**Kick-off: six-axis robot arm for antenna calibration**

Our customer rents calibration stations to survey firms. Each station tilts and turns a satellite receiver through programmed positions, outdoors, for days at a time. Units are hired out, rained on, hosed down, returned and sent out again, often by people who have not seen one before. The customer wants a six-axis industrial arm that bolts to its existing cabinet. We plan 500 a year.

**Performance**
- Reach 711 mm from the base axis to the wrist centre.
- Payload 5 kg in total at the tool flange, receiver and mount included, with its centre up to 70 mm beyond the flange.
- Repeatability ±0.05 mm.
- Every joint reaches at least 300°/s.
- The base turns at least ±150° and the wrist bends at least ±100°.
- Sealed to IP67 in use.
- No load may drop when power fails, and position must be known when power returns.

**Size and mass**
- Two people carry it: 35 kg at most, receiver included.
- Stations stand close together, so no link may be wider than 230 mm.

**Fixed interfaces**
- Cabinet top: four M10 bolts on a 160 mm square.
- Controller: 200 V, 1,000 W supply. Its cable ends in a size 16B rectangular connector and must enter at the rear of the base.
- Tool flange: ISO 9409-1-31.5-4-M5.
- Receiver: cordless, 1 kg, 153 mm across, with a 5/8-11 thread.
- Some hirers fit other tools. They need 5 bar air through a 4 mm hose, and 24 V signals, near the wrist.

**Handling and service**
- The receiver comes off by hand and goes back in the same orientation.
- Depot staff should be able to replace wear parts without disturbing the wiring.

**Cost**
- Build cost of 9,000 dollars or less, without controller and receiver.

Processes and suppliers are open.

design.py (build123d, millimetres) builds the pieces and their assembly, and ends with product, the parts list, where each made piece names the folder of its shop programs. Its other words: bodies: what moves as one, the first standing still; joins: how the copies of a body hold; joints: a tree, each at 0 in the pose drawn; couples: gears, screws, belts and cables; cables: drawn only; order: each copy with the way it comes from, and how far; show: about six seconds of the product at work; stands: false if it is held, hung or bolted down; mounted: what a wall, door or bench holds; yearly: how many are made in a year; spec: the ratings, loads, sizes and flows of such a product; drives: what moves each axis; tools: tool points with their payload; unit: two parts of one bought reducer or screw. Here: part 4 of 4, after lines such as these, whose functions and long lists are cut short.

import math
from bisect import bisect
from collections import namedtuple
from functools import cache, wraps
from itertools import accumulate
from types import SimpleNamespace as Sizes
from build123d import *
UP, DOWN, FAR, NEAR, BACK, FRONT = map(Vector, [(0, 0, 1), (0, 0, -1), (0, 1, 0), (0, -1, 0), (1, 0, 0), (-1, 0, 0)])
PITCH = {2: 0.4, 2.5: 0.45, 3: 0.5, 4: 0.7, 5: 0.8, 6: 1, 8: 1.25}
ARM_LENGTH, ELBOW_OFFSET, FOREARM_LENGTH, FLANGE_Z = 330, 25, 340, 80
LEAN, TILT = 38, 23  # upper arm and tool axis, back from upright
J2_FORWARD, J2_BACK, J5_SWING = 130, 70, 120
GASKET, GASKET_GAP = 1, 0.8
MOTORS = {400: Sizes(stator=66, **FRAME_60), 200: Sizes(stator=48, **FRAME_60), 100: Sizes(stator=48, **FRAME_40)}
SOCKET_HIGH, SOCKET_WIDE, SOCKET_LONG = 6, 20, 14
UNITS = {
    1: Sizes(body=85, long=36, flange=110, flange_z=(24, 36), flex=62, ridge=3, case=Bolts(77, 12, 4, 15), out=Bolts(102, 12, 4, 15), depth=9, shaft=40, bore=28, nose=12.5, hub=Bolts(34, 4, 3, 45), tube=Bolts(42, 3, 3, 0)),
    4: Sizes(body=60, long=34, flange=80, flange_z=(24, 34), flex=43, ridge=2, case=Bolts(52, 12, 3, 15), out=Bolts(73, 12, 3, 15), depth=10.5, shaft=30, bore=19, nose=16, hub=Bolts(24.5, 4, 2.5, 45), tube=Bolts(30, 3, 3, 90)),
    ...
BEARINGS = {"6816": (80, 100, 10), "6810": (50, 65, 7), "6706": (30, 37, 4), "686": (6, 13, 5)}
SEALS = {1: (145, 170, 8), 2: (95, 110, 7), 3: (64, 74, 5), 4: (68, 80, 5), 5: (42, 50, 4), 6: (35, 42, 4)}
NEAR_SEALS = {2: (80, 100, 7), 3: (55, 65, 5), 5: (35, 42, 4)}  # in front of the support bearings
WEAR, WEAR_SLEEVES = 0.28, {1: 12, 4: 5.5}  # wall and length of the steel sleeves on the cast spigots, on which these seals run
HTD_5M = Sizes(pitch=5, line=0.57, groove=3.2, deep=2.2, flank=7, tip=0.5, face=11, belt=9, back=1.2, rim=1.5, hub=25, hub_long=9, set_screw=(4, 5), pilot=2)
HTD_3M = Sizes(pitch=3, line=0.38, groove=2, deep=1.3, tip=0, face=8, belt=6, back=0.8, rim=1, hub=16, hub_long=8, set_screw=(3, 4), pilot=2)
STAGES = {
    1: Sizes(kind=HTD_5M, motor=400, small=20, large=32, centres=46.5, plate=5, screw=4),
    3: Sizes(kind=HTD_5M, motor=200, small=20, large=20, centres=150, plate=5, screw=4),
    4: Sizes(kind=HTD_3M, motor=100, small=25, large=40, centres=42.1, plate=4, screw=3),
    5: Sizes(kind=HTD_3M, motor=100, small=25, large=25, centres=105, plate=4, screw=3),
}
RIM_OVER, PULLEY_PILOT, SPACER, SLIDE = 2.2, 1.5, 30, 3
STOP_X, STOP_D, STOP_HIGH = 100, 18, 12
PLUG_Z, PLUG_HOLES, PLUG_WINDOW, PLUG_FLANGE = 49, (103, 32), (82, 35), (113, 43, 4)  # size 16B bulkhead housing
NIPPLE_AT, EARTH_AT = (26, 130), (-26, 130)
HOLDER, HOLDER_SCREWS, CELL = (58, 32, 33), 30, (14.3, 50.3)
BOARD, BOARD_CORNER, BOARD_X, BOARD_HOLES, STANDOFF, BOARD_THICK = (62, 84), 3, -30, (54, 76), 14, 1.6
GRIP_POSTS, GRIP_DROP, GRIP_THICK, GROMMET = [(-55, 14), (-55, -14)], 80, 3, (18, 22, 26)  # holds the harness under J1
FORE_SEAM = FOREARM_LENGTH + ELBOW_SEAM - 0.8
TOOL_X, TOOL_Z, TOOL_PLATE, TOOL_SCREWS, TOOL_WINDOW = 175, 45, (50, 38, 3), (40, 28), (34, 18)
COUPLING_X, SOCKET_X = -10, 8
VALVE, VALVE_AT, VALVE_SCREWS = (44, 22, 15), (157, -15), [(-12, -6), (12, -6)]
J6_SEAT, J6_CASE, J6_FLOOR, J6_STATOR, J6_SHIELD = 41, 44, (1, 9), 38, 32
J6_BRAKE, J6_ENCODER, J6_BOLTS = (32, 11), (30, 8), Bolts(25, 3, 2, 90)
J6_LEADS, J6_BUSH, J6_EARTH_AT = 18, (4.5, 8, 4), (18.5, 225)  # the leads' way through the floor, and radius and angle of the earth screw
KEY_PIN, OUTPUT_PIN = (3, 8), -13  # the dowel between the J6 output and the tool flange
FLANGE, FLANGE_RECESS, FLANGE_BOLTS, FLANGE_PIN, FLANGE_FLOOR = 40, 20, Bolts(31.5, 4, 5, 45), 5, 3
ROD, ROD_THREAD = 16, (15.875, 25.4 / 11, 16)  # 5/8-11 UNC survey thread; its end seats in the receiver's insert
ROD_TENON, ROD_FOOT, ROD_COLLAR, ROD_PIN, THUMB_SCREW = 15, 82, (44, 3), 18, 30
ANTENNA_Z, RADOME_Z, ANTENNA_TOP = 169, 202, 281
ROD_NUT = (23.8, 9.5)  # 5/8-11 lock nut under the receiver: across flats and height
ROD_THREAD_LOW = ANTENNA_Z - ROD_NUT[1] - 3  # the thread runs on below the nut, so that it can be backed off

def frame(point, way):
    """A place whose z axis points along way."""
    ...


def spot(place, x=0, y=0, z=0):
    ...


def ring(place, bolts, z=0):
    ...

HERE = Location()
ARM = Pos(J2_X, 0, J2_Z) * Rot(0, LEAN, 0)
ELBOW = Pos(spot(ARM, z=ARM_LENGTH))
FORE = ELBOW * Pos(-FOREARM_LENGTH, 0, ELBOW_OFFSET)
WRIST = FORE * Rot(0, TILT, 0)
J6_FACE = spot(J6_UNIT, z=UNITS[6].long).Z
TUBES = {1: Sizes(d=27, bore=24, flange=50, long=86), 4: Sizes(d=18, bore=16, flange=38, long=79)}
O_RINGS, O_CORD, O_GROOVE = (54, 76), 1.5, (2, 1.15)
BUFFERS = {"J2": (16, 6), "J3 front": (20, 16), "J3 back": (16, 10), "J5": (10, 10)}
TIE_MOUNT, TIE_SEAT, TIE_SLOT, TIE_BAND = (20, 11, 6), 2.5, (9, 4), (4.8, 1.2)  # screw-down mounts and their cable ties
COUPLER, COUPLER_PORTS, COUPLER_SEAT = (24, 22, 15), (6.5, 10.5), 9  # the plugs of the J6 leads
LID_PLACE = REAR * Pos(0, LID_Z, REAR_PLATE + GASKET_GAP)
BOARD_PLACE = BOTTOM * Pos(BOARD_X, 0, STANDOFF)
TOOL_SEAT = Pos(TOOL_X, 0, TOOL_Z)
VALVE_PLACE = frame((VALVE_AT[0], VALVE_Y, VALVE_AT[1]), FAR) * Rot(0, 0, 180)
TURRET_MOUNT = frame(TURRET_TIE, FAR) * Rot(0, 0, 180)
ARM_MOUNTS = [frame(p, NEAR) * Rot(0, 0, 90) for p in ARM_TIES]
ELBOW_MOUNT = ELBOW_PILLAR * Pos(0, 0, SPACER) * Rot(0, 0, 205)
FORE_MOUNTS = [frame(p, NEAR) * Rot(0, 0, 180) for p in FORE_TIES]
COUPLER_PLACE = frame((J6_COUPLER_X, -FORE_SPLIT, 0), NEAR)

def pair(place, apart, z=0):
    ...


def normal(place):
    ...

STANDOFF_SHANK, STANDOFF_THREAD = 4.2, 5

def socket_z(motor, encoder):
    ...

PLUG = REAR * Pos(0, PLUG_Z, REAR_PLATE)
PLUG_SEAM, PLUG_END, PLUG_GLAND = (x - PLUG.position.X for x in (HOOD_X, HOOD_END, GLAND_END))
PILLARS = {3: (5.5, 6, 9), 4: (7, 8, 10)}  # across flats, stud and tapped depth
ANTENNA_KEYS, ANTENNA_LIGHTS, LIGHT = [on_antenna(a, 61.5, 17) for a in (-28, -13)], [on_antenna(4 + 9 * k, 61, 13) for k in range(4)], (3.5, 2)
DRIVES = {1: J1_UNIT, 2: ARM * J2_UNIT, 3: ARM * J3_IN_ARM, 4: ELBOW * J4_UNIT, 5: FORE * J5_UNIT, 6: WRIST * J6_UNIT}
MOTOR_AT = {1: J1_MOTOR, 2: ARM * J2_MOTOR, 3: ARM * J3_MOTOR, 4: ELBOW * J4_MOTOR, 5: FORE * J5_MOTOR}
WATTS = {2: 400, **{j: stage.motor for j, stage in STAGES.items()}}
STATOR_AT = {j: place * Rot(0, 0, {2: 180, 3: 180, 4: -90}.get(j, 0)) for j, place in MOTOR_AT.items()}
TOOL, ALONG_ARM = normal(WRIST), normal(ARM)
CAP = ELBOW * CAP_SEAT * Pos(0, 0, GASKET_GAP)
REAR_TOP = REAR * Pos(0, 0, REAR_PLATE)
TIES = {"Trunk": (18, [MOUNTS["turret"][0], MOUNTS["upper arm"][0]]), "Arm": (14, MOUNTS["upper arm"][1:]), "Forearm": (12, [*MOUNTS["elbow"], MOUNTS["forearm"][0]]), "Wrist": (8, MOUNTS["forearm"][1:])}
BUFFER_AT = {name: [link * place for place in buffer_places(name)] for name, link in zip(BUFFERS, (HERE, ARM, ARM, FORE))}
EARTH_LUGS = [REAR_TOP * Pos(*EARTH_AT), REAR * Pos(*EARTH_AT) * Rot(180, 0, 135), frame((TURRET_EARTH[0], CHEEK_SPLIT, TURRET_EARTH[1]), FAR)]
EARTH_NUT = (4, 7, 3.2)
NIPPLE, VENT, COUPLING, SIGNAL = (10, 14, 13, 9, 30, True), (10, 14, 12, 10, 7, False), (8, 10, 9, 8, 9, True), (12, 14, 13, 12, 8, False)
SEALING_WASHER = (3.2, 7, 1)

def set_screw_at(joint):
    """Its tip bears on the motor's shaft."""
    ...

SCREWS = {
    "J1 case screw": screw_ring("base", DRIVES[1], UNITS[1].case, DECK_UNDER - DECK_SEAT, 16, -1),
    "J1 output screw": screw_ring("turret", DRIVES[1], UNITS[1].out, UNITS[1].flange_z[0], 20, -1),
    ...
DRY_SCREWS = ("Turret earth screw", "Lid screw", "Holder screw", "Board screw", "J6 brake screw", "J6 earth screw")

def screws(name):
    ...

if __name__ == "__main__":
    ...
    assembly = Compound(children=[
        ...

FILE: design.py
        *screws("J2 draw screw"),  # J2 draw screw, thread lock
        *screws("J2 case screw"),  # J2 case screw, thread lock
        *screws("J2 output screw"),  # J2 output screw, thread lock

        *screws("J2 plate screw"),  # J2 plate screw, thread lock
        *screws("Turret earth screw"),  # Turret earth screw
        *screws("Turret mount screw"),  # Turret mount screw, thread lock
        *screws("Shoulder cover screw"),  # Shoulder cover screw, thread lock
        *screws("J3 case screw"),  # J3 case screw, thread lock
        *screws("J3 output screw"),  # J3 output screw, thread lock
        *screws("J3 stub screw"),  # J3 stub screw, thread lock
        *screws("J3 pulley screw"),  # J3 pulley screw, thread lock
        *screws("J3 motor screw"),  # J3 motor screw, thread lock
        *screws("J3 plate screw"),  # J3 plate screw, thread lock
        *screws("Arm mount screw"),  # Arm mount screw, thread lock
        *screws("Belt cover screw"),  # Belt cover screw, thread lock
        *screws("Cable cover screw"),  # Cable cover screw, thread lock
        *screws("J4 case screw"),  # J4 case screw, thread lock
        *screws("J4 output screw"),  # J4 output screw, thread lock
        *screws("J4 tube screw"),  # J4 tube screw, thread lock
        *screws("J4 pulley screw"),  # J4 pulley screw, thread lock
        *screws("J4 motor screw"),  # J4 motor screw, thread lock
        *screws("J4 plate screw"),  # J4 plate screw, thread lock
        *screws("Elbow mount screw"),  # Elbow mount screw, thread lock
        *screws("Elbow cap screw"),  # Elbow cap screw, thread lock
        *screws("J5 case screw"),  # J5 case screw, thread lock
        *screws("J5 output screw"),  # J5 output screw, thread lock
        *screws("J5 stub screw"),  # J5 stub screw, thread lock
        *screws("J5 pulley screw"),  # J5 pulley screw, thread lock
        *screws("J5 motor screw"),  # J5 motor screw, thread lock
        *screws("J5 plate screw"),  # J5 plate screw, thread lock
        *screws("Valve screw"),  # Valve screw, thread lock
        *screws("Forearm mount screw"),  # Forearm mount screw, thread lock
        *screws("Coupler screw"),  # Coupler screw, thread lock
        *screws("Tool plate screw"),  # Tool plate screw, thread lock
        *screws("Far forearm cover screw"),  # Far forearm cover screw, thread lock
        *screws("Near forearm cover screw"),  # Near forearm cover screw, thread lock
        *screws("J6 brake screw"),  # J6 brake screw
        *screws("J6 earth screw"),  # J6 earth screw
        *screws("J6 disc screw"),  # J6 disc screw, thread lock
        *screws("J6 draw screw"),  # J6 draw screw, thread lock
        *screws("J6 case screw"),  # J6 case screw, thread lock
        *screws("J6 output screw"),  # J6 output screw, thread lock
        *screws("Adapter screw"),  # Adapter screw, thread lock
    ])


# ---- The harness, each line in its own lane across the bundle
def xyz(vector):
    return [round(v, 4) for v in vector]


# P is a motor's power and brake cable, E its encoder cable.
LINES = {"P1": 5.5, "P2": 5.5, "P3": 5.5, "P4": 4.5, "P5": 4.5, "P6": 4.5, **{f"E{j}": 3.5 for j in UNITS}, "signal": 4, "air": 4, "earth": 2.5}
LANES = {  # within the ties' diameters
    "Trunk": {"P2": (0.3, -3.6), "P3": (1.3, 1.8), "P4": (6.4, 2.3), "P5": (-3.5, 0.1), "P6": (-4.5, -5), "E2": (7, -1.7), "E3": (-7, -1.8), "E4": (-6.8, 2.5), "E5": (-4.8, 5.4), "E6": (-1, 6.3),
              "signal": (2.8, 6.4), "air": (5, -4.9), "earth": (-2.4, 3.5)},
    "Arm": {"P4": (4.7, 0.1), "P5": (-1.2, 0.2), "P6": (-1.7, -4.3), "E4": (-5.2, -0.1), "E5": (-4, 3.3), "E6": (-0.7, 5.2), "signal": (3, 4), "air": (2.7, -3.7)},
    "Forearm": {"P5": (-3.7, 0.8), "P6": (-1.8, -3.3), "E5": (0.3, 0.1), "E6": (-1.2, 4.1), "signal": (2.5, 3.2), "air": (3.1, -2.5)},
    "Wrist": {"P6": (-1.7, 0), "E6": (2.3, 0)},
}
# Where each line lies between the J2 stub and a flat of its motor, along the flat that looks up the arm and the one that looks back.
UPPER_FLAT = {"E5": -13.5, "P5": -9.3, "P6": -4.6, "P4": 0.1, "air": 4.5, "signal": 8.7, "E6": 12.6}
BACK_FLAT = {"E3": -9.5, "E2": -5.8, "E4": -2.1, "P2": 2.6, "P3": 8.3}
LINK_AT = {"base": HERE, "turret": HERE, "upper arm": ARM, "elbow": ELBOW, "forearm": FORE, "wrist": WRIST}


def via(body, point, way, across=None, lane=None):
    """A point of a cable in its link's frame; in the bundle, it is set off into its lane."""
    link, point, way = LINK_AT[body], Vector(point), Vector(way).normalized()
    if across:
        u = (Vector(across) - way * way.dot(Vector(across))).normalized()
        point += u * lane[0] + way.cross(u) * lane[1]
    return [body, xyz(spot(link, *point)), xyz(normal(link * frame(point, way)))]


def bundle(line, size, body, *stations):
    return [via(body, *station, LANES[size][line]) for station in stations]


def in_tie(size, mount, across, hand=1):
    """The two stations between which the bundle lies on a tie mount."""
    return [(spot(mount, x, 0, TIE_MOUNT[2] + TIES[size][0] / 2), Plane(mount).x_dir * hand, across) for x in (0, TIE_SLOT[0] + 1)[::hand]]


def terminal(line, entry):
    """Where a cable plugs into a motor: from above its socket (0), or from either side (1, -1)."""
    joint = int(line[1])
    motor, place = MOTORS[WATTS[joint]], STATOR_AT[joint]
    at = Vector(motor.frame / 2 + SOCKET_HIGH / (2 if entry else 1), entry * SOCKET_WIDE / 2, socket_z(motor, line[0] == "E"))
    body = {1: "base", 2: "upper arm", 3: "upper arm", 4: "elbow", 5: "forearm"}[joint]
    return [body, xyz(spot(place, *at)), xyz(normal(place * frame(at, NEAR * entry if entry else FRONT)))]


INSERT_X = PLUG.position.X - 14
HEADER_X, HEADER_STEP, HEADER_TOP = -20, 11.5, BOARD_THICK + 6


def header(joint):
    """The middle of an encoder's header, on the board."""
    return Vector(HEADER_X, (joint - 3.5) * HEADER_STEP)


TRUNK_HEADER, BATTERY_HEADER = Vector(15, 0), Vector(13, 35)


def from_board(at):
    return via("base", spot(BOARD_PLACE, at.X, at.Y, HEADER_TOP), UP)


def service_loop(line):
    """Lets the bottom plate come 70 down with the board plugged in."""
    at = header(int(line[1]))
    return [from_board(at), via("base", (-64, 0.9 * at.Y, 53), UP), via("base", (-49.5, 0.8 * at.Y, 68), BACK), via("base", (-35, 0.7 * at.Y, 53), (0, -0.01 * at.Y, -1)),
            via("base", (-19, 0.35 * at.Y, 38), (1, -0.015 * at.Y, 0))]


def round_j1_motor(line):
    return bundle(line, "Trunk", "base", ((68, -43, 42), FRONT, UP), ((23, -49, 38), FRONT, UP), ((0, -26, 37), FAR, UP))


def from_plug(line):
    return bundle(line, "Trunk", "base", ((INSERT_X, -25, PLUG_Z), FRONT, UP)) + round_j1_motor(line)


def up_to_turret(line):
    """From the grommet through the J1 tube to the turret's tie: this length takes the twist of J1."""
    return [*bundle(line, "Trunk", "base", ((0, 0, 63), UP, NEAR), ((0, 0, 84), UP, NEAR)),
            *bundle(line, "Trunk", "turret", ((0, 0, 198), UP, NEAR), ((-2, 24, 219), FAR, UP), *in_tie("Trunk", TURRET_MOUNT, UP, -1))]


def up_to_arm(line):
    """Round a loop in the near cheek, which pays out as J2 swings forward, then between the J2 motor and its stub, and up to the arm's first tie."""
    gap = MOTORS[400].frame / 2 + LINES[line] / 2 + 0.05
    if line in UPPER_FLAT:
        x = UPPER_FLAT[line]
        hub = [((46, -91, 16), UP), ((x + 16, -91, gap + 4), (-1, 0, -0.1)), ((x, -76, gap), FAR), ((x, -38, gap), FAR), ((x, -21, gap + 18), UP)]
    else:
        z = BACK_FLAT[line]
        hub = [((gap - 5, -92, z - 17), (0.4, 0, 1)), ((gap, -75, z), FAR), ((gap, -38, z), FAR), ((gap + 7, -19, z + 20), (0.1, 0, 1))]
    return [*up_to_turret(line),
            *bundle(line, "Trunk", "turret", ((53, 30, 220), (0.1, -1, 0), UP), ((46, -56, 221), (-0.1, -1, 0), UP), ((21, -81, 221), FRONT, UP), ((-32, -84, 221), FRONT, UP), ((-56, -88, 248), (0.1, -0.1, 1), BACK)),
            *[via("upper arm", *station) for station in hub],
            *bundle(line, "Trunk", "upper arm", ((4, -30, 100), (-0.3, -0.4, 1), BACK), *in_tie("Trunk", ARM_MOUNTS[0], BACK))]


def up_to_elbow(line):
    return up_to_arm(line) + bundle(line, "Arm", "upper arm", *in_tie("Arm", ARM_MOUNTS[1], BACK), ((0, -79, 310), UP, BACK), ((0, -59, ARM_LENGTH), FAR, BACK))


def up_to_forearm(line):
    return [*up_to_elbow(line), *bundle(line, "Forearm", "elbow", *in_tie("Forearm", ELBOW_MOUNT, BACK, -1), ((-12, 3.5, ELBOW_OFFSET + 1), (-1, 0.15, 0), FAR), ((-36, 0, ELBOW_OFFSET), FRONT, FAR)),
            *bundle(line, "Forearm", "forearm", ((222, 0, 0), FRONT, FAR), *in_tie("Forearm", FORE_MOUNTS[0], FAR))]


def coupler_port(line, end):
    return via("forearm", spot(COUPLER_PLACE, end * COUPLER[0] / 2, COUPLER_PORTS[0] * (1 if line == "E6" else -1), COUPLER_PORTS[1]), FRONT)


def j6_lead(line):
    """The motor's or the encoder's own lead, from the coupler through the J5 stub."""
    inside = [((-4, -42, -2), FAR), ((-3, -17, J6_FLOOR[0] - J6_BRAKE[1] - 2), (0.1, 1, -0.5))] if line == "E6" else \
             [((1, -43, -7.5), FAR), ((0.5, -32, -9), FAR), ((0, -J6_LEADS, J6_FLOOR[1] - J6_BUSH[2]), UP), ((0, -J6_LEADS, J6_FLOOR[1] + 1), UP)]
    return [coupler_port(line, -1), *bundle(line, "Wrist", "forearm", *in_tie("Wrist", FORE_MOUNTS[1], UP), ((13, -57, -3), FRONT, UP)), *[via("wrist", *station) for station in inside]]


def motor_cable(line):
    """A power and brake cable from the base socket, or an encoder cable from the board."""
    joint, encoder = int(line[1]), line[0] == "E"
    if joint == 1:
        return [from_board(header(1)), via("base", (-50, -12, 36), FAR), via("base", (-45, 36, 40), (0.2, 1, 0.2)), via("base", (-18, 60, 58), (1, 0.1, 0.3)), via("base", (62, 44, 80), (1, -0.5, 0)), terminal(line, 1)] if encoder else \
               [via("base", (INSERT_X, 4, PLUG_Z), FRONT), via("base", (98, -14, 57), (-0.5, -0.9, 0.5)), via("base", (85, -34, 80), (-0.3, 0, 1)), terminal(line, -1)]
    start, apart = service_loop(line) if encoder else from_plug(line), 6 * encoder
    if joint in (2, 3):
        # Both turn down again behind the tie; the loop lets the motor be plugged in before it goes home.
        x, y = 34 + 7 * (joint == 2), -56 - apart
        turn = [((8, y, 198 + 6 * (joint == 2)), BACK), ((x, y + 2, 172), DOWN)]
        way = [((52, -32 + apart, 100), (0, 0.2, -1)), ((56, -6 - 2 * apart, 0), DOWN), ((4, -3 - 3 * apart, -52), FRONT)] if joint == 2 else \
              [((22, -26 - apart / 2, 128), (-0.5, 1, -0.5)), ((-4, 12 - 3 * apart, 128), (-0.3, 1, 0.4))]
        return [*start, *up_to_arm(line), *[via("upper arm", *station) for station in turn + way], terminal(line, -1)]
    if joint == 4:
        return [*start, *up_to_elbow(line), terminal(line, -1)]
    if joint == 5:
        return [*start, *up_to_forearm(line), via("forearm", (139, -28, 12), (-0.3, 0.1, 1)), via("forearm", (131, -2 - 1.8 * apart, 32 - apart), (-0.2, 1, 0)), terminal(line, -1)]
    return [*start, *up_to_forearm(line), via("forearm", (122, -53, 7 if encoder else -7), FRONT), coupler_port(line, 1)]


def cable(d, finish, *through):
    return {"d": d, "finish": finish, "through": list(through)}


def valve_port(x, way):
    return via("forearm", spot(VALVE_PLACE, x, VALVE[1] / 2 - 5, -6), way)


def under_tool_plate(x):
    return via("forearm", spot(TOOL_SEAT, x, 0, GASKET_GAP + TOOL_PLATE[2] - 7), UP)


def at_lug(body, place, hand=1):
    """The mouth of an M4 lug; the wire leaves it (1) or arrives (-1)."""
    return via(body, spot(place, 12, 0, 1.6), Plane(place).x_dir * hand)


COLOURS = {"P": "orange rubber", "E": "green rubber"}
CABLES = [
    *(cable(LINES[line], COLOURS[line[0]], *motor_cable(line)) for line in LINES if line[0] in COLOURS),
    *(cable(LINES[line], COLOURS[line[0]], *j6_lead(line)) for line in ("P6", "E6")),
    cable(LINES["signal"], "grey rubber", *from_plug("signal"), *up_to_forearm("signal"), via("forearm", (145, -21, 7), UP), via("forearm", (163, -11, 22), (1, 0.5, 0)), under_tool_plate(SOCKET_X)),
    cable(2.5, "grey rubber", valve_port(0, NEAR), via("forearm", (170, 10, 8), (0.7, -0.3, 1)), under_tool_plate(SOCKET_X - 3.5)),
    cable(LINES["air"], "blue plastic", via("base", spot(REAR_TOP, *NIPPLE_AT, -7), FRONT), via("base", (98, 22, 106), (-0.2, -0.5, -1)), via("base", (97, -20, 58), (-0.4, -1, -0.6)),
          *round_j1_motor("air"), *up_to_forearm("air"), via("forearm", (143, -6, -9), FAR), valve_port(12, FAR)),
    cable(LINES["air"], "blue plastic", valve_port(-12, NEAR), via("forearm", (168, 6, 12), (0, -0.4, 1)), under_tool_plate(COUPLING_X)),
    cable(LINES["earth"], "yellow rubber", via("base", (INSERT_X, -36, PLUG_Z + 10), FRONT), via("base", (112, -42, 76), UP), at_lug("base", EARTH_LUGS[1], -1)),
    cable(LINES["earth"], "yellow rubber", at_lug("base", EARTH_LUGS[1]), via("base", (100, -44, 76), (-0.6, 0, -1)), *round_j1_motor("earth"), *up_to_turret("earth"),
          via("turret", (40, 58, 219), (0.25, 1, 0)), via("turret", (26, 73, 219), FRONT), at_lug("turret", EARTH_LUGS[2], -1)),
    cable(7, "black rubber", from_board(TRUNK_HEADER), via("base", (-13, 28, 48), (0.2, 1, 0)), via("base", (22, 60, 46), BACK), via("base", (72, 43, 48), (1, -0.4, 0)), via("base", (INSERT_X, 26, PLUG_Z), BACK)),
    cable(2.5, "red rubber", from_board(BATTERY_HEADER), via("base", (-34, 48, 88), UP), via("base", (-6, 62, 116), BACK), via("base", (66, 44, 96), (1, -0.4, 0)), via("base", spot(LID_PLACE, 20, 0, -HOLDER[2]), BACK)),
]


# ---- The product
LOCKED = {name: f"{name}, thread lock" for name in (*SCREWS, "Large set screw", "Small set screw") if name not in DRY_SCREWS}
COUNTS = {"J4 pillar": 4, "Long pillar": 2, "J2 buffer": 2, "J5 buffer": 2, "Rear lock nut": 2, "Standoff": 4, "Cell": 4, "Antenna key": 2, "Antenna light": len(ANTENNA_LIGHTS), **{name: len(row.seats) for name, row in SCREWS.items()}}
LINKS = ["base", "turret", "upper arm", "elbow", "forearm", "wrist", "flange"]
CARRIER = {1: "base", 2: "upper arm", 3: "upper arm", 4: "elbow", 5: "forearm", 6: "wrist"}
MOTOR_COPY = {1: ("Large", 1), 2: ("Large", 2), 3: ("Medium", 1), 4: ("Small", 1), 5: ("Small", 2)}
PULLEY_COPY = {1: ("Large", 1), 3: ("Large", 2), 4: ("Small", 1), 5: ("Small", 2)}
REDUCERS = {  # size, ratio, grams of its three parts, build
    1: (25, 50, (620, 560, 270), "hollow shaft"), 2: (25, 100, (1010, 290, 200), "cup type"), 3: (20, 80, (430, 190, 160), "input shaft"),
    4: (17, 50, (325, 305, 170), "hollow shaft"), 5: (17, 80, (225, 150, 85), "flat, input shaft"), 6: (14, 50, (215, 85, 45), "cup type"),
}
SERVOS = {"Large": (400, 1.27, 1.3, 1600), "Medium": (200, 0.64, 1.3, 1200), "Small": (100, 0.32, 0.32, 600)}  # W, N m, brake N m, grams
# No rating is above what the motor gives through its gearing, at 70 to 85% efficiency; the J5 reducer bears 15 N m, and 30 at its peak.
# Stretched level, J2 holds the 5 kg within its rating while their centre is no more than 80 beyond the flange.
# At full speed the motors run at 4700 to 6000 rpm, which they bear for the length of a move.
RATINGS = {1: (51, 127, 350), 2: (87, 204, 350), 3: (40, 96, 400), 4: (18, 44, 450), 5: (12, 30, 450), 6: (6.7, 18, 720)}  # N m, peak N m, degrees a second
J5_POSE = 90 + TILT
# The controller ends each range and brakes before it. Just beyond, buffers stop J1, J2, J3 and J5 at both ends, against the drive's peak torque
# or a released brake; a crash into them at full speed is a repair. J4 and J6 turn further than one turn, and have none.
RANGES = {1: (-170, 170), 2: (-J2_FORWARD - LEAN, J2_BACK - LEAN), 3: (-20, 236), 4: (-190, 190), 5: (-J5_SWING - J5_POSE, J5_SWING - J5_POSE), 6: (-360, 360)}
AXES = {1: (HERE, UP), 2: (ARM, FAR), 3: (ELBOW, FAR), 4: (FORE * Pos(FORE_SEAM, 0, 0), FRONT), 5: (FORE, FAR), 6: (WRIST * Pos(0, 0, J6_FACE), TOOL)}
YELLOW = "#c8961e paint"


def copies(*names):
    """A piece's name stands for all of its copies."""
    return [copy for name in names for copy in ([name] if name[-2] == "-" else [f"{LOCKED.get(name, name)}-{k + 1}" for k in range(COUNTS.get(name, 1))])]


def motor_parts(joint, *parts):
    return [f"{MOTOR_COPY[joint][0]} motor {part}-{MOTOR_COPY[joint][1]}" for part in parts or ("stator", "brake", "encoder")]


def whole_motor(joint):
    return motor_parts(joint, "stator", "brake", "encoder", "rotor")


def motor_pulley(joint):
    return [f"{PULLEY_COPY[joint][0]} {part}-{PULLEY_COPY[joint][1]}" for part in ("motor pulley", "set screw, thread lock")]


def reducer(joint):
    return [f"J{joint} {part}-1" for part in ("circular spline", "flexspline", "wave generator")]


def bearing(joint, copy=1):
    return [f"J{joint} bearing {part} ring-{copy}" for part in ("outer", "inner")]


def thread(m, mouth, deep, male=False, pitch=None):
    return {"male": male, "d": m, "pitch": pitch or PITCH[m], "from": xyz(mouth), "to": xyz(mouth + UP * deep)}


def threads(bolts, z, deep):
    return [thread(bolts.m, p, deep) for p in ring(HERE, bolts, z)]


def made(folder, material, finish, **more):
    return {"folder": folder, "material": material, "finish": finish, **more}


def bought(name, material, finish, grams, **more):
    return {"bought": name, "material": material, "finish": finish, "grams": grams, **more}


def reducer_pieces(joint):
    (size, ratio, grams, build), u = REDUCERS[joint], UNITS[joint]
    name = f"strain wave reducer size {size} {ratio}:1, {build}, with crossed roller output bearing"
    hollow = joint in TUBES
    tapped_holes = [threads(u.case, 0, u.depth) if hollow else [], threads(u.tube, u.long, -6) if hollow else threads(u.out, u.long, -u.depth),
                    threads(u.hub, -u.nose, 9 if hollow else 8.5) if joint in STAGES else []]
    return {copy[:-2]: bought(name, "alloy steel 42CrMo4", finish, mass, threads=holes_in)
            for copy, finish, mass, holes_in in zip(reducer(joint), ("blackened steel", "steel", "steel"), grams, tapped_holes)}


def servo_pieces(size):
    watts, torque, brake, grams = SERVOS[size]
    oil_seal = "shaft oil seal, " if watts == WATTS[2] else ""  # the J2 motor's face closes its reducer's grease room
    name = f"AC servo motor {watts} W 200 V {torque} N m, {MOTORS[watts].frame} frame, with {oil_seal}24 V holding brake {brake} N m and 17-bit absolute encoder"
    shaft_end = [thread(5, UP * MOTORS[watts].shaft_long, -12)] if watts == 400 else []
    return {f"{size} motor stator": bought(name, "steel", "black paint", round(0.5 * grams)),
            f"{size} motor rotor": bought(name, "steel", "steel", round(0.2 * grams), threads=shaft_end),
            f"{size} motor brake": bought(name, "steel", "dark grey paint", round(0.25 * grams)),
            f"{size} motor encoder": bought(name, "PBT-GF30", "#b02018 plastic", round(0.05 * grams))}


def bearing_pieces(joint, number, grams):
    name = f"ball bearing {number}-2RS, " + " x ".join(map(str, BEARINGS[number]))
    return {copy[:-2]: bought(name, "bearing steel 100Cr6", "steel", round(grams * share)) for copy, share in zip(bearing(joint), (0.65, 0.35))}


def belt_name(joint):
    kind, stage = STAGES[joint].kind, STAGES[joint]
    teeth = round(2 * stage.centres / kind.pitch + (stage.small + stage.large) / 2 + (stage.large - stage.small) ** 2 * kind.pitch / (4 * math.pi ** 2 * stage.centres))
    return f"toothed belt HTD {teeth * kind.pitch}-{kind.pitch}M, {kind.belt} wide"


def fitting(name, sizes, grams, finish="chrome"):
    return bought(name, "brass C360", finish, grams, threads=[thread(sizes[0], Vector(), -7, True, 1)])


def lock_nut(m, flats, *_):
    return bought(f"lock nut M{m}x1, {flats} across flats", "brass C360", "chrome", round(0.022 * flats ** 2 - 0.02 * m ** 2, 1), threads=[thread(m, Vector(), -3, pitch=1)])


def pillar(m, long):
    flats, stud, deep = PILLARS[m]
    return bought(f"hexagon pillar M{m} x {long}, male and female, pre-coated with thread lock", "steel", "zinc steel", round(flats ** 2 * long / 150),
                  threads=[thread(m, Vector(), -stud, True), thread(m, UP * long, -deep)])


def lip_seal(size):
    return bought("radial shaft seal NBR " + " x ".join(map(str, size)), "rubber NBR", "black rubber", round(size[1] * size[2] / 30))


def folder(name):
    return name.lower().replace(" ", "_")


CASTINGS = ["Base", "Turret", "Upper arm", "Elbow housing", "Forearm", "Wrist body", "Shoulder cover", "Belt cover", "Cable cover", "Elbow cap", "Forearm cover"]
HARD_ANODISED = ["J2 output plate", "J2 stub", "J3 stub", "J5 stub"]  # lip seals run on them
TURNED = ["J2 motor adapter", "Large motor pulley", "Small motor pulley", "J6 motor housing", "J6 bearing plate", *(f"J{j} input pulley" for j in STAGES)]
GASKETS = [f"{name} gasket" for name in ("Shoulder", "Arm", "Elbow", "Forearm", "Bottom", "Rear", "Lid", "Tool")]
SOCKET = "heavy duty connector set 16B, 72 pins 10 A 250 V: bulkhead housing, gasket, seal, locking lever and hood"
STOP = f"urethane buffer sleeve {STOP_D} x {STOP_HIGH}, bonded on a steel bush"
TRUNK = "robot cable in corrugated conduit, with M32 gland"
ANTENNA = "cordless GNSS survey receiver"
SURVEY_THREAD = {"d": ROD_THREAD[0], "pitch": round(ROD_THREAD[1], 3), "from": [0, 0, ANTENNA_Z], "to": [0, 0, ANTENNA_Z + ROD_THREAD[2]]}
J6_MOTOR = "frameless servo motor 38 x 14, 60 W 200 V 0.16 N m"
J6_HOLD, J6_SENSE = "spring-applied holding brake 24 V 0.2 N m, 32 x 11", "absolute encoder kit 17-bit 5 V, 30 x 8"

PIECES = {
    **{name: made(folder(name), "aluminium A356", YELLOW) for name in CASTINGS},  # aged to T6 by the foundry before milling
    **{name: made(folder(name), "aluminium 6061-T6", "aluminium") for name in TURNED},
    **{name: made(folder(name), "aluminium 6061-T6", "dark grey anodised") for name in HARD_ANODISED},
    **{name: made(folder(name), "rubber NBR", "black rubber") for name in GASKETS},  # a soft grade, 40 Shore A
    **{name: made(folder(name), "aluminium 6061-T6", YELLOW) for name in ("Bottom plate", "Rear plate", "Battery lid", "Tool plate")},
    **{f"J{j} motor plate": made(f"j{j}_motor_plate", "mild steel S235", "zinc steel") for j in STAGES},
    **{f"J{j} guide tube": made(f"j{j}_guide_tube", "acetal (POM)", "white plastic") for j in TUBES},
    "Harness plate": made("harness_plate", "mild steel S235", "zinc steel"),
    "J6 shaft": made("j6_shaft", "steel C45", "steel"),
    "Tool flange": made("tool_flange", "stainless steel 303", "stainless steel"),
    "Antenna adapter": made("antenna_adapter", "aluminium 6061-T6", "#161618 paint"),
    "Antenna rod": made("antenna_rod", "aluminium 6061-T6", "#161618 paint", threads=[{"male": True, **SURVEY_THREAD, "from": [0, 0, ROD_THREAD_LOW]}]),
    "Junction board": made("junction_board", "FR4", "green"),
    **{name: part for joint in REDUCERS for name, part in reducer_pieces(joint).items()},
    **{name: part for size in SERVOS for name, part in servo_pieces(size).items()},
    **bearing_pieces(2, "6816", 150), **bearing_pieces(3, "6810", 52), **bearing_pieces(5, "6706", 8),
    **{copy[:-2]: {"bought": "BEARING 686"} for copy in bearing(6)},
    **{f"J{j} lip seal": lip_seal(size) for j, size in SEALS.items()},
    **{f"J{j} stub seal": lip_seal(size) for j, size in NEAR_SEALS.items()},
    **{f"J{j} wear sleeve": bought(f"thin wall wear sleeve for a {SEALS[j][0]} shaft, hard stainless steel, plunge ground, {long} wide", "stainless steel 304", "stainless steel", round(SEALS[j][0] * long / 145))
       for j, long in WEAR_SLEEVES.items()},
    **{f"J{j} belt": bought(belt_name(j), "rubber CR", "black rubber", round(stage.centres * stage.kind.belt / 90 + 3)) for j, stage in STAGES.items()},
    **{LOCKED.get(name, name): {"bought": f"{row.standard} M{row.m}x{row.long}", "finish": "blackened steel"} for name, row in SCREWS.items()},
    LOCKED["Large set screw"]: {"bought": "ISO4026 M{}x{}".format(*HTD_5M.set_screw)},
    LOCKED["Small set screw"]: {"bought": "ISO4026 M{}x{}".format(*HTD_3M.set_screw)},
    "Motor O-ring": {"bought": f"ORING {O_RINGS[0]}x{O_CORD}"},
    "Reducer O-ring": {"bought": f"ORING {O_RINGS[1]}x{O_CORD}"},
    "Standoff": bought(f"blind self-clinching standoff M3x{STANDOFF}", "steel", "zinc steel", 1, threads=[thread(3, UP * STANDOFF, -STANDOFF_THREAD)]),
    "Dowel": {"bought": f"ISO2338 {FLANGE_PIN}x12"},
    "Key pin": {"bought": "ISO2338 {}x{}".format(*KEY_PIN)},
    "Earth nut": {"bought": f"ISO4032 M{EARTH_NUT[0]}"},
    "Cell": {"bought": "CELL AA"},
    "Short pillar": pillar(4, SPACER), "J4 pillar": pillar(3, SPACER), "Long pillar": pillar(4, GRIP_DROP),
    "Tie mount": bought("screw-down cable tie mount for M4", "PA6", "black plastic", 1),
    **{f"{name} cable tie": bought(f"cable tie {TIE_BAND[0]} wide, over a wrap of self-fusing tape", "PA6", "white plastic", round(0.025 * size + 0.1, 1)) for name, (size, _) in TIES.items()},
    "J6 coupler": bought("connector holder with two keyed plug pairs, 6 poles 3 A 250 V each", "PA6", "white plastic", 12),
    "J6 lead bush": bought("rubber cable bush " + " x ".join(map(str, J6_BUSH)), "silicone", "grey rubber", 0.2),
    "Harness grommet": bought(f"split strain relief grommet for 13 lines, {GROMMET[1]} hole", "rubber NBR", "black rubber", 3),
    "J1 stop bush": bought(STOP, "steel", "zinc steel", 8),
    "J1 stop buffer": bought(STOP, "TPU", "#8a5a14 plastic", 2),
    **{f"{name} buffer": bought(f"urethane buffer {d} x {high} with M4 stud, pre-coated with thread lock", "TPU", "black rubber", round(1 + d * d * high / 1000), threads=[thread(4, Vector(), -5, True)])
       for name, (d, high) in BUFFERS.items()},
    "J6 stator": bought(J6_MOTOR, "electrical steel M270-35A", "copper", 85),
    "J6 rotor": bought(J6_MOTOR, "steel", "steel", 28),
    "J6 brake": bought(J6_HOLD, "steel", "blackened steel", 48),
    "J6 brake disc": bought(J6_HOLD, "steel", "steel", 6),
    "J6 encoder": bought(J6_SENSE, "PBT-GF30", "black plastic", 9),
    "J6 encoder disc": bought(J6_SENSE, "steel", "steel", 3),
    "Cell holder": bought("cell holder 4 x AA, 6 V, with leads and two M3 brass inserts", "PP", "black plastic", 22, threads=[thread(3, p, -6) for p in pair(HERE, HOLDER_SCREWS)]),
    "Base socket": bought(SOCKET, "aluminium A380", "#77797a paint", 190),
    "Sealing washer": bought("bonded sealing washer M3, " + " x ".join(map(str, SEALING_WASHER)), "stainless steel 304", "stainless steel", 0.2),
    "Socket gasket": bought(SOCKET, "rubber NBR", "black rubber", 2),
    "Socket seal": bought(SOCKET, "rubber NBR", "black rubber", 5),
    "Plug hood": bought(SOCKET, "aluminium A380", "#77797a paint", 260, threads=[thread(32, UP * PLUG_END, -12, pitch=1.5)]),
    "Plug lever": bought(SOCKET, "stainless steel 304", "stainless steel", 14),
    "Conduit gland": bought(TRUNK, "PA6", "black plastic", 45, threads=[thread(32, UP * PLUG_END, -10, True, 1.5)]),
    "Conduit": bought(TRUNK, "PA6", "black plastic", 90),
    "Air nipple": fitting("bulkhead air nipple M10x1 for 4 mm hose, with non-return valve and dust cap", NIPPLE, 24),
    "Nipple cap": bought("bulkhead air nipple M10x1 for 4 mm hose, with non-return valve and dust cap", "PP", "black plastic", 1),
    "Air coupling": fitting("push-in air coupling M8x1 for 4 mm hose", COUPLING, 7, "brass"),
    "Signal socket": fitting("M12 panel socket, 8 pins 24 V 2 A", SIGNAL, 12),
    "Exhaust vent": fitting("one-way exhaust vent M10x1, IP67", VENT, 9),
    "Rear lock nut": lock_nut(*NIPPLE), "Coupling lock nut": lock_nut(*COUPLING), "Socket lock nut": lock_nut(*SIGNAL),
    "J6 earth lug": bought("ring terminal M2.5 for 0.25 mm2 earth wire", "copper", "tin", 0.2),
    "Earth lug": bought("ring terminal M4 for earth wire, 1.5 to 3 mm2", "copper", "tin", 1),
    "Solenoid valve": bought("latching solenoid valve 3/2, two coils 24 V 1 W, for 4 mm hose", "aluminium 6061-T6", "grey plastic", 45),
    "Thumb screw": bought(f"knurled thumb screw M5x{THUMB_SCREW}, with a cone point and a nylon locking patch", "stainless steel 303", "stainless steel", 10, threads=[thread(5, Vector(), 2 - THUMB_SCREW, True)]),
    "Antenna base": bought(ANTENNA, "PC-ABS", "#1c1c1e plastic", 550, threads=[{"male": False, **SURVEY_THREAD}]),
    "Radome": bought(ANTENNA, "PC-ABS", "#e6e6ea plastic", 450),
    "Antenna nut": bought(f"hexagon lock nut 5/8-11 UNC, {ROD_NUT[0]} across flats, {ROD_NUT[1]} high", "stainless steel 304", "stainless steel", 22,
                          threads=[thread(ROD_THREAD[0], Vector(), ROD_NUT[1], pitch=round(ROD_THREAD[1], 3))]),
    "Antenna key": bought(ANTENNA, "silicone", "grey rubber", 1),
    "Antenna light": bought(ANTENNA, "PC-ABS", "#4a4c48 plastic", 0.1),
}

BODIES = {
    "base": ["Base", "J1 circular spline", *motor_parts(1), "J1 motor plate", "J1 belt"],
    "turret": ["Turret", "J1 flexspline", "J1 guide tube", "J1 lip seal", "J2 flexspline", "J2 output plate", "J2 bearing outer ring", "J2 stub seal", "Shoulder cover", "Shoulder gasket", "J2 buffer",
               "Tie mount-1", "Trunk cable tie-1", "Earth lug-3"],
    "upper arm": ["Upper arm", "J2 stub", "J2 bearing inner ring", "J2 circular spline", "J2 motor adapter", "Motor O-ring", "Reducer O-ring", "J2 lip seal", *motor_parts(2),
                  "J3 circular spline", *motor_parts(3), "J3 motor plate", "J3 belt", "J3 stub", "J3 bearing inner ring", "J3 front buffer", "J3 back buffer",
                  "Tie mount-2", "Tie mount-3", "Trunk cable tie-2", "Arm cable tie", "Belt cover", "Cable cover", "Arm gasket-1", "Arm gasket-2"],
    "elbow": ["Elbow housing", "J3 flexspline", "J3 lip seal", "J3 stub seal", "J3 bearing outer ring", "J4 circular spline", "J4 wear sleeve", *motor_parts(4), "J4 motor plate", "J4 pillar", "J4 belt",
              "Short pillar-5", "Tie mount-4", "Forearm cable tie-1", "Elbow cap", "Elbow gasket"],
    "forearm": ["Forearm", "J4 flexspline", "J4 guide tube", "J4 lip seal", "J5 circular spline", "J5 lip seal", *motor_parts(5), "J5 motor plate", "J5 belt", "J5 stub", "J5 bearing inner ring", "J5 buffer",
                "Tie mount-5", "Tie mount-6", "Forearm cable tie-2", "Wrist cable tie", "J6 coupler", "Solenoid valve", "Tool plate", "Tool gasket", "Air coupling", "Signal socket", "Coupling lock nut", "Socket lock nut",
                "Forearm cover-1", "Forearm cover-2", "Forearm gasket-1", "Forearm gasket-2"],
    "wrist": ["Wrist body", "J5 flexspline", "J5 bearing outer ring", "J5 stub seal", "J6 earth lug", "J6 lead bush", "J6 motor housing", "J6 bearing plate", "J6 stator", "J6 bearing outer ring-1", "J6 bearing outer ring-2",
              "J6 brake", "J6 encoder", "J6 circular spline", "J6 lip seal"],
    "flange": ["Tool flange", "J6 flexspline", "Dowel", "Key pin-1", "Key pin-2", "Antenna adapter", "Antenna rod", "Antenna nut", "Thumb screw", "Antenna base", "Radome", "Antenna key", "Antenna light"],
    **{f"J{j} input": [f"J{j} wave generator", f"J{j} input pulley"] for j in STAGES},
    **{f"J{j} rotor": motor_parts(j, "rotor") + motor_pulley(j) for j in STAGES},
    "J2 rotor": ["J2 wave generator", *motor_parts(2, "rotor")],
    "J6 rotor": ["J6 shaft", "J6 rotor", "J6 wave generator", "J6 brake disc", "J6 encoder disc", "J6 bearing inner ring-1", "J6 bearing inner ring-2"],
}


def hinge(name, on, moves, place, axis, **more):
    return {"name": name, "type": "hinge", "on": on, "moves": moves, "at": xyz(place.position), "axis": xyz(axis), **more}


def fast_side(joint):
    """The hinge that turns a reducer's wave generator."""
    return f"J{joint} input" if joint in STAGES else f"J{joint} rotor"


def put(way, travel, *names):
    return {"put": [name for group in names for name in ([group] if group[0] == "@" else copies(group))], "from": xyz(way), "travel": travel}


def first(*names):
    return {"put": copies(*names)}


def screwed(*names):
    return [put(SCREWS[name].way, SCREWS[name].long + 4, name) for name in names]


def group(name, *steps):
    return {"group": name, "steps": list(steps)}


def motor_group(joint):
    """A motor with its plate and pulley."""
    way, (pulley, set_screw) = normal(MOTOR_AT[joint]), motor_pulley(joint)
    return group(f"J{joint} motor", first(*whole_motor(joint)), put(way, 35, f"J{joint} motor plate"), *screwed(f"J{joint} motor screw"),
                 put(way, 30, pulley), put(normal(set_screw_at(joint)), 10, set_screw))


def belt_on(joint):
    return {"put": copies(f"J{joint} belt"), "in_place": "wound"}


def buffers(name):
    return [put(normal(place), 12, f"{name} buffer-{k + 1}") for k, place in enumerate(BUFFER_AT[name])]


def tied(*names):
    return [{"put": copies(name), "in_place": "tied"} for name in names]


ORDER = [
    first("Base"), put(UP, 25, "J1 wear sleeve"),
    group("turret", first("Turret"),
          group("J1 reducer", first(*reducer(1)), put(UP, 95, "J1 guide tube"), *screwed("J1 tube screw")),
          put(DOWN, 70, "@J1 reducer"), *screwed("J1 output screw"), put(DOWN, 15, "J1 lip seal"),
          put(FAR, 25, *bearing(2)), put(FAR, 12, "J2 stub seal"), *buffers("J2"), put(FAR, 45, "Tie mount-1"), *screwed("Turret mount screw")),
    put(UP, 70, "@turret"), *screwed("J1 case screw"),
    put(UP, 20, "J1 stop bush", "J1 stop buffer"), *screwed("Stop screw"),
    put(DOWN, 170, "J1 input pulley"), *screwed("J1 pulley screw"),
    put(DOWN, 170, *(f"Short pillar-{k}" for k in range(1, 5))), belt_on(1),
    motor_group(1), {"put": ["@J1 motor"], "path": [xyz(FRONT * (SLIDE - 0.5)), xyz(DOWN * 170)]}, *screwed("J1 plate screw"),
    group("harness grip", first("Harness grommet"), put(FRONT, 25, "Harness plate")),
    put(DOWN, 170, "Long pillar"), put(DOWN, 110, "@harness grip"), *screwed("Harness plate screw"),

    put(UP, 170, "Upper arm"), put(FAR, 160, "J2 stub"), *buffers("J3 front"), *buffers("J3 back"),
    put(NEAR, 35, "Tie mount-2", "Tie mount-3"), *screwed("Arm mount screw"),
    # The harness is laid now, from the base outward, while the hand hole and the arm's hub are open; cables have no step of their own
    # Its J2 branch is led out through the hub and plugged into the motor, and follows it in. Its other ends wait at the arm's window.
    *tied("Trunk cable tie-1", "Trunk cable tie-2"), put(FAR, 10, "Earth lug-3"), *screwed("Turret earth screw"),
    group("J2 drive", first("J2 motor adapter"), put(NEAR, 8, "Motor O-ring"), put(NEAR, 35, *whole_motor(2)), *screwed("J2 motor screw"),
          put(FAR, 8, "Reducer O-ring"), put(FAR, 30, *reducer(2)), *screwed("J2 draw screw")),
    put(FAR, 200, "@J2 drive"), *screwed("J2 case screw"), put(FAR, 60, "J2 lip seal"),
    put(FAR, 60, "J2 output plate"), *screwed("J2 plate screw", "J2 output screw"),
    put(FAR, 40, "Shoulder gasket"), put(FAR, 40, "Shoulder cover"), *screwed("Shoulder cover screw"),

    group("forearm", first("Forearm"), *buffers("J5"),
          group("J4 reducer", first(*reducer(4)), put(FRONT, 85, "J4 guide tube"), *screwed("J4 tube screw")),
          put(BACK, 40, "@J4 reducer"), *screwed("J4 output screw"), put(BACK, 70, "J4 lip seal"),
          group("elbow", first("Elbow housing"), put(FRONT, 10, "J4 wear sleeve")), put(BACK, 70, "@elbow"), *screwed("J4 case screw"),
          put(FAR, 10, "J3 lip seal"), put(NEAR, 16, *bearing(3)), put(NEAR, 10, "J3 stub seal")),
    put(ALONG_ARM, 130, "@forearm"),
    put(FAR, 45, *reducer(3)), *screwed("J3 case screw", "J3 output screw"),
    put(NEAR, 40, "J3 stub"), *screwed("J3 stub screw"),
    put(FAR, 12, "J3 input pulley"), *screwed("J3 pulley screw"),
    motor_group(3), put(FAR, 125, "@J3 motor"), *screwed("J3 plate screw"), belt_on(3),

    put(BACK, 130, "J4 input pulley"), *screwed("J4 pulley screw"),
    put(BACK, 130, "J4 pillar"), belt_on(4), motor_group(4), put(BACK, 130, "@J4 motor"), *screwed("J4 plate screw"),
    put(BACK, 100, "Short pillar-5"), put(BACK, 70, "Tie mount-4"), *screwed("Elbow mount screw"),

    put(FAR, 15, "J5 lip seal"),
    group("wrist", first("Wrist body"), put(NEAR, 12, *bearing(5)), put(NEAR, 8, "J5 stub seal")), put(FRONT, 85, "@wrist"),
    put(FAR, 30, *reducer(5)), *screwed("J5 case screw", "J5 output screw"),
    put(NEAR, 25, "J5 stub"), *screwed("J5 stub screw"),
    put(FAR, 12, "J5 input pulley"), *screwed("J5 pulley screw"),
    motor_group(5), put(FAR, 110, "@J5 motor"), *screwed("J5 plate screw"), belt_on(5),

    # The J6 motor is built and wired on the bench. Its leads lie along the brake, are drawn out through the J5 stub, and it follows them in.
    group("J6 motor", first("J6 motor housing"), put(-TOOL, 12, *bearing(6, 1)), put(-TOOL, 12, "J6 lead bush"), put(TOOL, 35, "J6 stator"),
          group("J6 rotor", first("J6 shaft"), put(TOOL, 45, "J6 rotor")), put(TOOL, 60, "@J6 rotor"),
          group("J6 bearing plate", first("J6 bearing plate"), put(-TOOL, 10, *bearing(6, 2))), put(TOOL, 25, "@J6 bearing plate"),
          put(-TOOL, 25, "J6 brake", "J6 brake disc"), put(-TOOL, 20, "J6 encoder", "J6 encoder disc"), *screwed("J6 brake screw", "J6 disc screw"),
          put(-TOOL, 25, "J6 earth lug"), *screwed("J6 earth screw")),
    put(TOOL, 70, "@J6 motor"), put(TOOL, 25, *reducer(6)), *screwed("J6 case screw", "J6 draw screw"), put(TOOL, 10, "J6 lip seal"),
    group("tool flange", first("Tool flange"), put(-TOOL, 10, "Key pin-1")), put(TOOL, 15, "@tool flange"), *screwed("J6 output screw"),

    # The harness goes on through the J3 stub and the J4 tube, and gets its plugs beyond them.
    put(NEAR, 35, "Tie mount-5", "Tie mount-6", "J6 coupler"), *screwed("Forearm mount screw", "Coupler screw"),
    *tied("Arm cable tie", "Forearm cable tie-1", "Forearm cable tie-2", "Wrist cable tie"),
    put(FAR, 25, "Solenoid valve"), *screwed("Valve screw"),
    group("tool plate", first("Tool plate"), put(UP, 12, "Air coupling", "Signal socket"), put(DOWN, 8, "Coupling lock nut", "Socket lock nut")),
    put(UP, 10, "Tool gasket"), put(UP, 12, "@tool plate"), *screwed("Tool plate screw"),
    put(FAR, 30, "Forearm gasket-1"), put(FAR, 30, "Forearm cover-1"), *screwed("Far forearm cover screw"),
    put(NEAR, 30, "Forearm gasket-2"), put(NEAR, 30, "Forearm cover-2"), *screwed("Near forearm cover screw"),
    put(normal(CAP), 15, "Elbow gasket"), put(normal(CAP), 15, "Elbow cap"), *screwed("Elbow cap screw"),

    # The belt cover and the far forearm cover each get a label that shows the pose in which their belt may come off
    put(FAR, 20, "Arm gasket-1"), put(FAR, 20, "Belt cover"), *screwed("Belt cover screw"),
    put(NEAR, 20, "Arm gasket-2"), put(NEAR, 20, "Cable cover"), *screwed("Cable cover screw"),

    group("rear plate", first("Rear plate"), put(BACK, 12, "Air nipple", "Nipple cap"), put(BACK, 12, "Exhaust vent"), put(FRONT, 8, "Rear lock nut"),
          put(BACK, 10, "Earth lug-1"), *screwed("Earth screw"), put(FRONT, 10, "Earth lug-2"), put(FRONT, 10, "Earth nut")),
    put(BACK, 10, "Rear gasket"), put(BACK, 10, "@rear plate"), *screwed("Rear plate screw"),
    put(BACK, 20, "Base socket", "Socket gasket", "Socket seal", "Plug hood", "Plug lever"), *screwed("Socket screw"),
    group("battery", first("Cell holder"), put(DOWN, 20, "Cell-1", "Cell-2"), put(UP, 20, "Cell-3", "Cell-4"), put(BACK, 10, "Battery lid"),
          put(BACK, 5, "Sealing washer-5", "Sealing washer-6"), *screwed("Holder screw")),
    put(BACK, 10, "Lid gasket"), put(BACK, 45, "@battery"), put(BACK, 5, *(f"Sealing washer-{k}" for k in range(1, 5))), *screwed("Lid screw"),
    group("bottom plate", first("Bottom plate"), put(DOWN, 12, "Standoff"), put(UP, 10, "Junction board"), *screwed("Board screw")),
    put(DOWN, 12, "Bottom gasket"), put(DOWN, 30, "@bottom plate"), *screwed("Bottom plate screw"),
    put(BACK, 15, "Conduit gland", "Conduit"),

    group("antenna adapter", first("Antenna adapter"), put(-TOOL, 12, "Dowel")), put(TOOL, 20, "@antenna adapter"), *screwed("Adapter screw"), put(TOOL, 12, "Key pin-2"),
    put(TOOL, 20, "Antenna rod"), put(normal(WRIST * frame((0, 0, 0), FRONT)), 32, "Thumb screw"), put(TOOL, 30, "Antenna nut"), put(TOOL, 20, "Antenna base", "Radome", "Antenna key", "Antenna light"),
]

SEATS = [("J1 lip seal", "Turret"), ("J2 lip seal", "Upper arm"), ("J3 lip seal", "Elbow housing"), ("J4 lip seal", "Forearm"), ("J5 lip seal", "Forearm"), ("J6 lip seal", "J6 circular spline"),
         ("J2 stub seal", "Turret"), ("J3 stub seal", "Elbow housing"), ("J5 stub seal", "Wrist body"), ("J1 wear sleeve", "Base"), ("J4 wear sleeve", "Elbow housing"),
         ("J2 bearing outer ring", "Turret"), ("J3 bearing outer ring", "Elbow housing"), ("J5 bearing outer ring", "Wrist body"),
         ("J6 bearing outer ring-1", "J6 motor housing"), ("J6 bearing outer ring-2", "J6 bearing plate"),
         ("J2 stub", "Upper arm"), ("J6 bearing plate", "J6 motor housing"), ("Dowel", "Antenna adapter"), ("Key pin-1", "Tool flange"), ("Key pin-2", "Antenna adapter")]
TIES_ON_MOUNTS = ["Trunk cable tie-1", "Trunk cable tie-2", "Arm cable tie-1", "Forearm cable tie-1", "Forearm cable tie-2", "Wrist cable tie-1"]

product = {
    "name": "Six-axis industrial robot arm",
    "yearly": 500,
    "pieces": PIECES,
    "bodies": {body: copies(*names, *(name for name, row in SCREWS.items() if row.body == body)) for body, names in BODIES.items()},
    # The lip seals are drawn at their seats' size, though their rubber skin is 0.2 larger; the dowels are a tap fit, m6 in H7, and retaining compound keeps the 5 mm one in the antenna adapter
    # The standoffs hold by the sheet that flows into an undercut as they are pressed, not by interference
    # Flange sealant closes the metal faces of the J2 output plate, the J3 reducer's flange, the stubs, the J6 stack and the standoffs
    "joins": [*([*copies(*seat), "press"] for seat in SEATS), *([copy, "Bottom plate-1", "press"] for copy in copies("Standoff")),
              ["J6 stator-1", "J6 motor housing-1", "glue"], ["J6 rotor-1", "J6 shaft-1", "glue"], ["J6 lead bush-1", "J6 motor housing-1", "glue"],
              *([tie, f"Tie mount-{k + 1}", "tie"] for k, tie in enumerate(TIES_ON_MOUNTS)),
              *([copy, "Cell holder-1", "snap"] for copy in copies("Cell"))],
    "joints": [*(hinge(f"J{j}", LINKS[j - 1], LINKS[j], *AXES[j], range=list(RANGES[j])) for j in AXES),
               *(hinge(fast_side(j), CARRIER[j], fast_side(j), DRIVES[j], AXES[j][1]) for j in AXES),
               *(hinge(f"J{j} rotor", CARRIER[j], f"J{j} rotor", MOTOR_AT[j], AXES[j][1]) for j in STAGES)],
    "couples": [*({"follows": fast_side(j), "drive": f"J{j}", "ratio": REDUCERS[j][1] * (1 if j == 2 else -1), "between": reducer(j)[:0:-1], "unit": True} for j in AXES),
                *({"follows": f"J{j} rotor", "drive": f"J{j} input", "between": [motor_pulley(j)[0], f"J{j} input pulley-1"], "belt": f"J{j} belt-1"} for j in STAGES)],
    "drives": [{"joint": f"J{j}", "by": motor_parts(j, "stator", "rotor") if j in MOTOR_COPY else copies("J6 stator", "J6 rotor"), "rated": rated, "peak": peak, "speed": speed, "brake": True}
               for j, (rated, peak, speed) in RATINGS.items()],
    # The 5 kg are all that the flange carries, with the 1.3 kg of the antenna and its mount counted in, not added
    "tools": [{"on": "Tool flange-1", "at": xyz(spot(WRIST, z=FLANGE_Z)), "payload_kg": 5}],
    # Supply, all from the controller's cabinet through the base socket:
    #   three-phase drive outputs, 200 V: J1 and J2 2.8 A (8.4 peak), J3 1.6 A (4.8), J4 and J5 1 A (3), J6 0.6 A (1.8); one amplifier and one power cable a motor
    #     six cores with thin-wall ETFE, 300 V: 0.5 mm2 (1.5 over the insulation) in 5.5 for J1 to J3, 0.25 mm2 (1.15) in 4.5 for J4 to J6; the J6 cables end at the coupler, where its own leads plug in
    #   24 V 2 A for the six brakes: one output each, on two cores of that motor's power cable; the stop button opens the drives' contactors and drops all brakes
    #   5 V 1 A for the six encoders: by the trunk to the junction board, then one encoder cable a motor, with its RS-485 pair
    #   3.6 V keeps the encoders' turn counts: 6 V from four AA cells by the battery lead to the junction board, and there through a fuse, a diode and a low-drain regulator
    #   24 V 1 A for the tool socket and the solenoid valve: by the signal cable, ten cores of 0.14 mm2 (0.8 over the insulation), two of them for the valve's coils
    #   earth: a core of each power cable, and a 1.5 mm2 wire from the socket's PE contact to the stud in the rear plate and on to the turret; the J6 core ends on the lug on that motor's housing
    # The antenna runs on its own cells and has no lead. The breakers and the stop button are in the cabinet.
    # Air, 5 bar: nipple with its non-return valve, hose, latching valve, hose, coupling. The valve exhausts into the arm, and the vent lets that cold air out.
    "cables": CABLES,
    "order": ORDER,
    "show": [
        {"move": {"J2": -LEAN, "J3": LEAN, "J5": -TILT}, "seconds": 1.2},
        {"move": {"J1": 90, "J6": 180}, "seconds": 1.2},
        {"move": {"J2": -70, "J3": 50, "J4": 45, "J5": -50}, "seconds": 1},
        {"move": {"J1": -85, "J4": -45, "J6": -200}, "seconds": 1.6},
        {"move": {f"J{j}": 0 for j in AXES}, "seconds": 1.2},
    ],
    "stands": False,
    "mounted": ["Base-1"],
    # The watts are the rating of the cabinet's supply. IP67 holds with the base plug latched and the tool socket plugged or capped.
    "spec": {"grams": 28800, "volts": 200, "watts": 1000, "ip": 67},
}
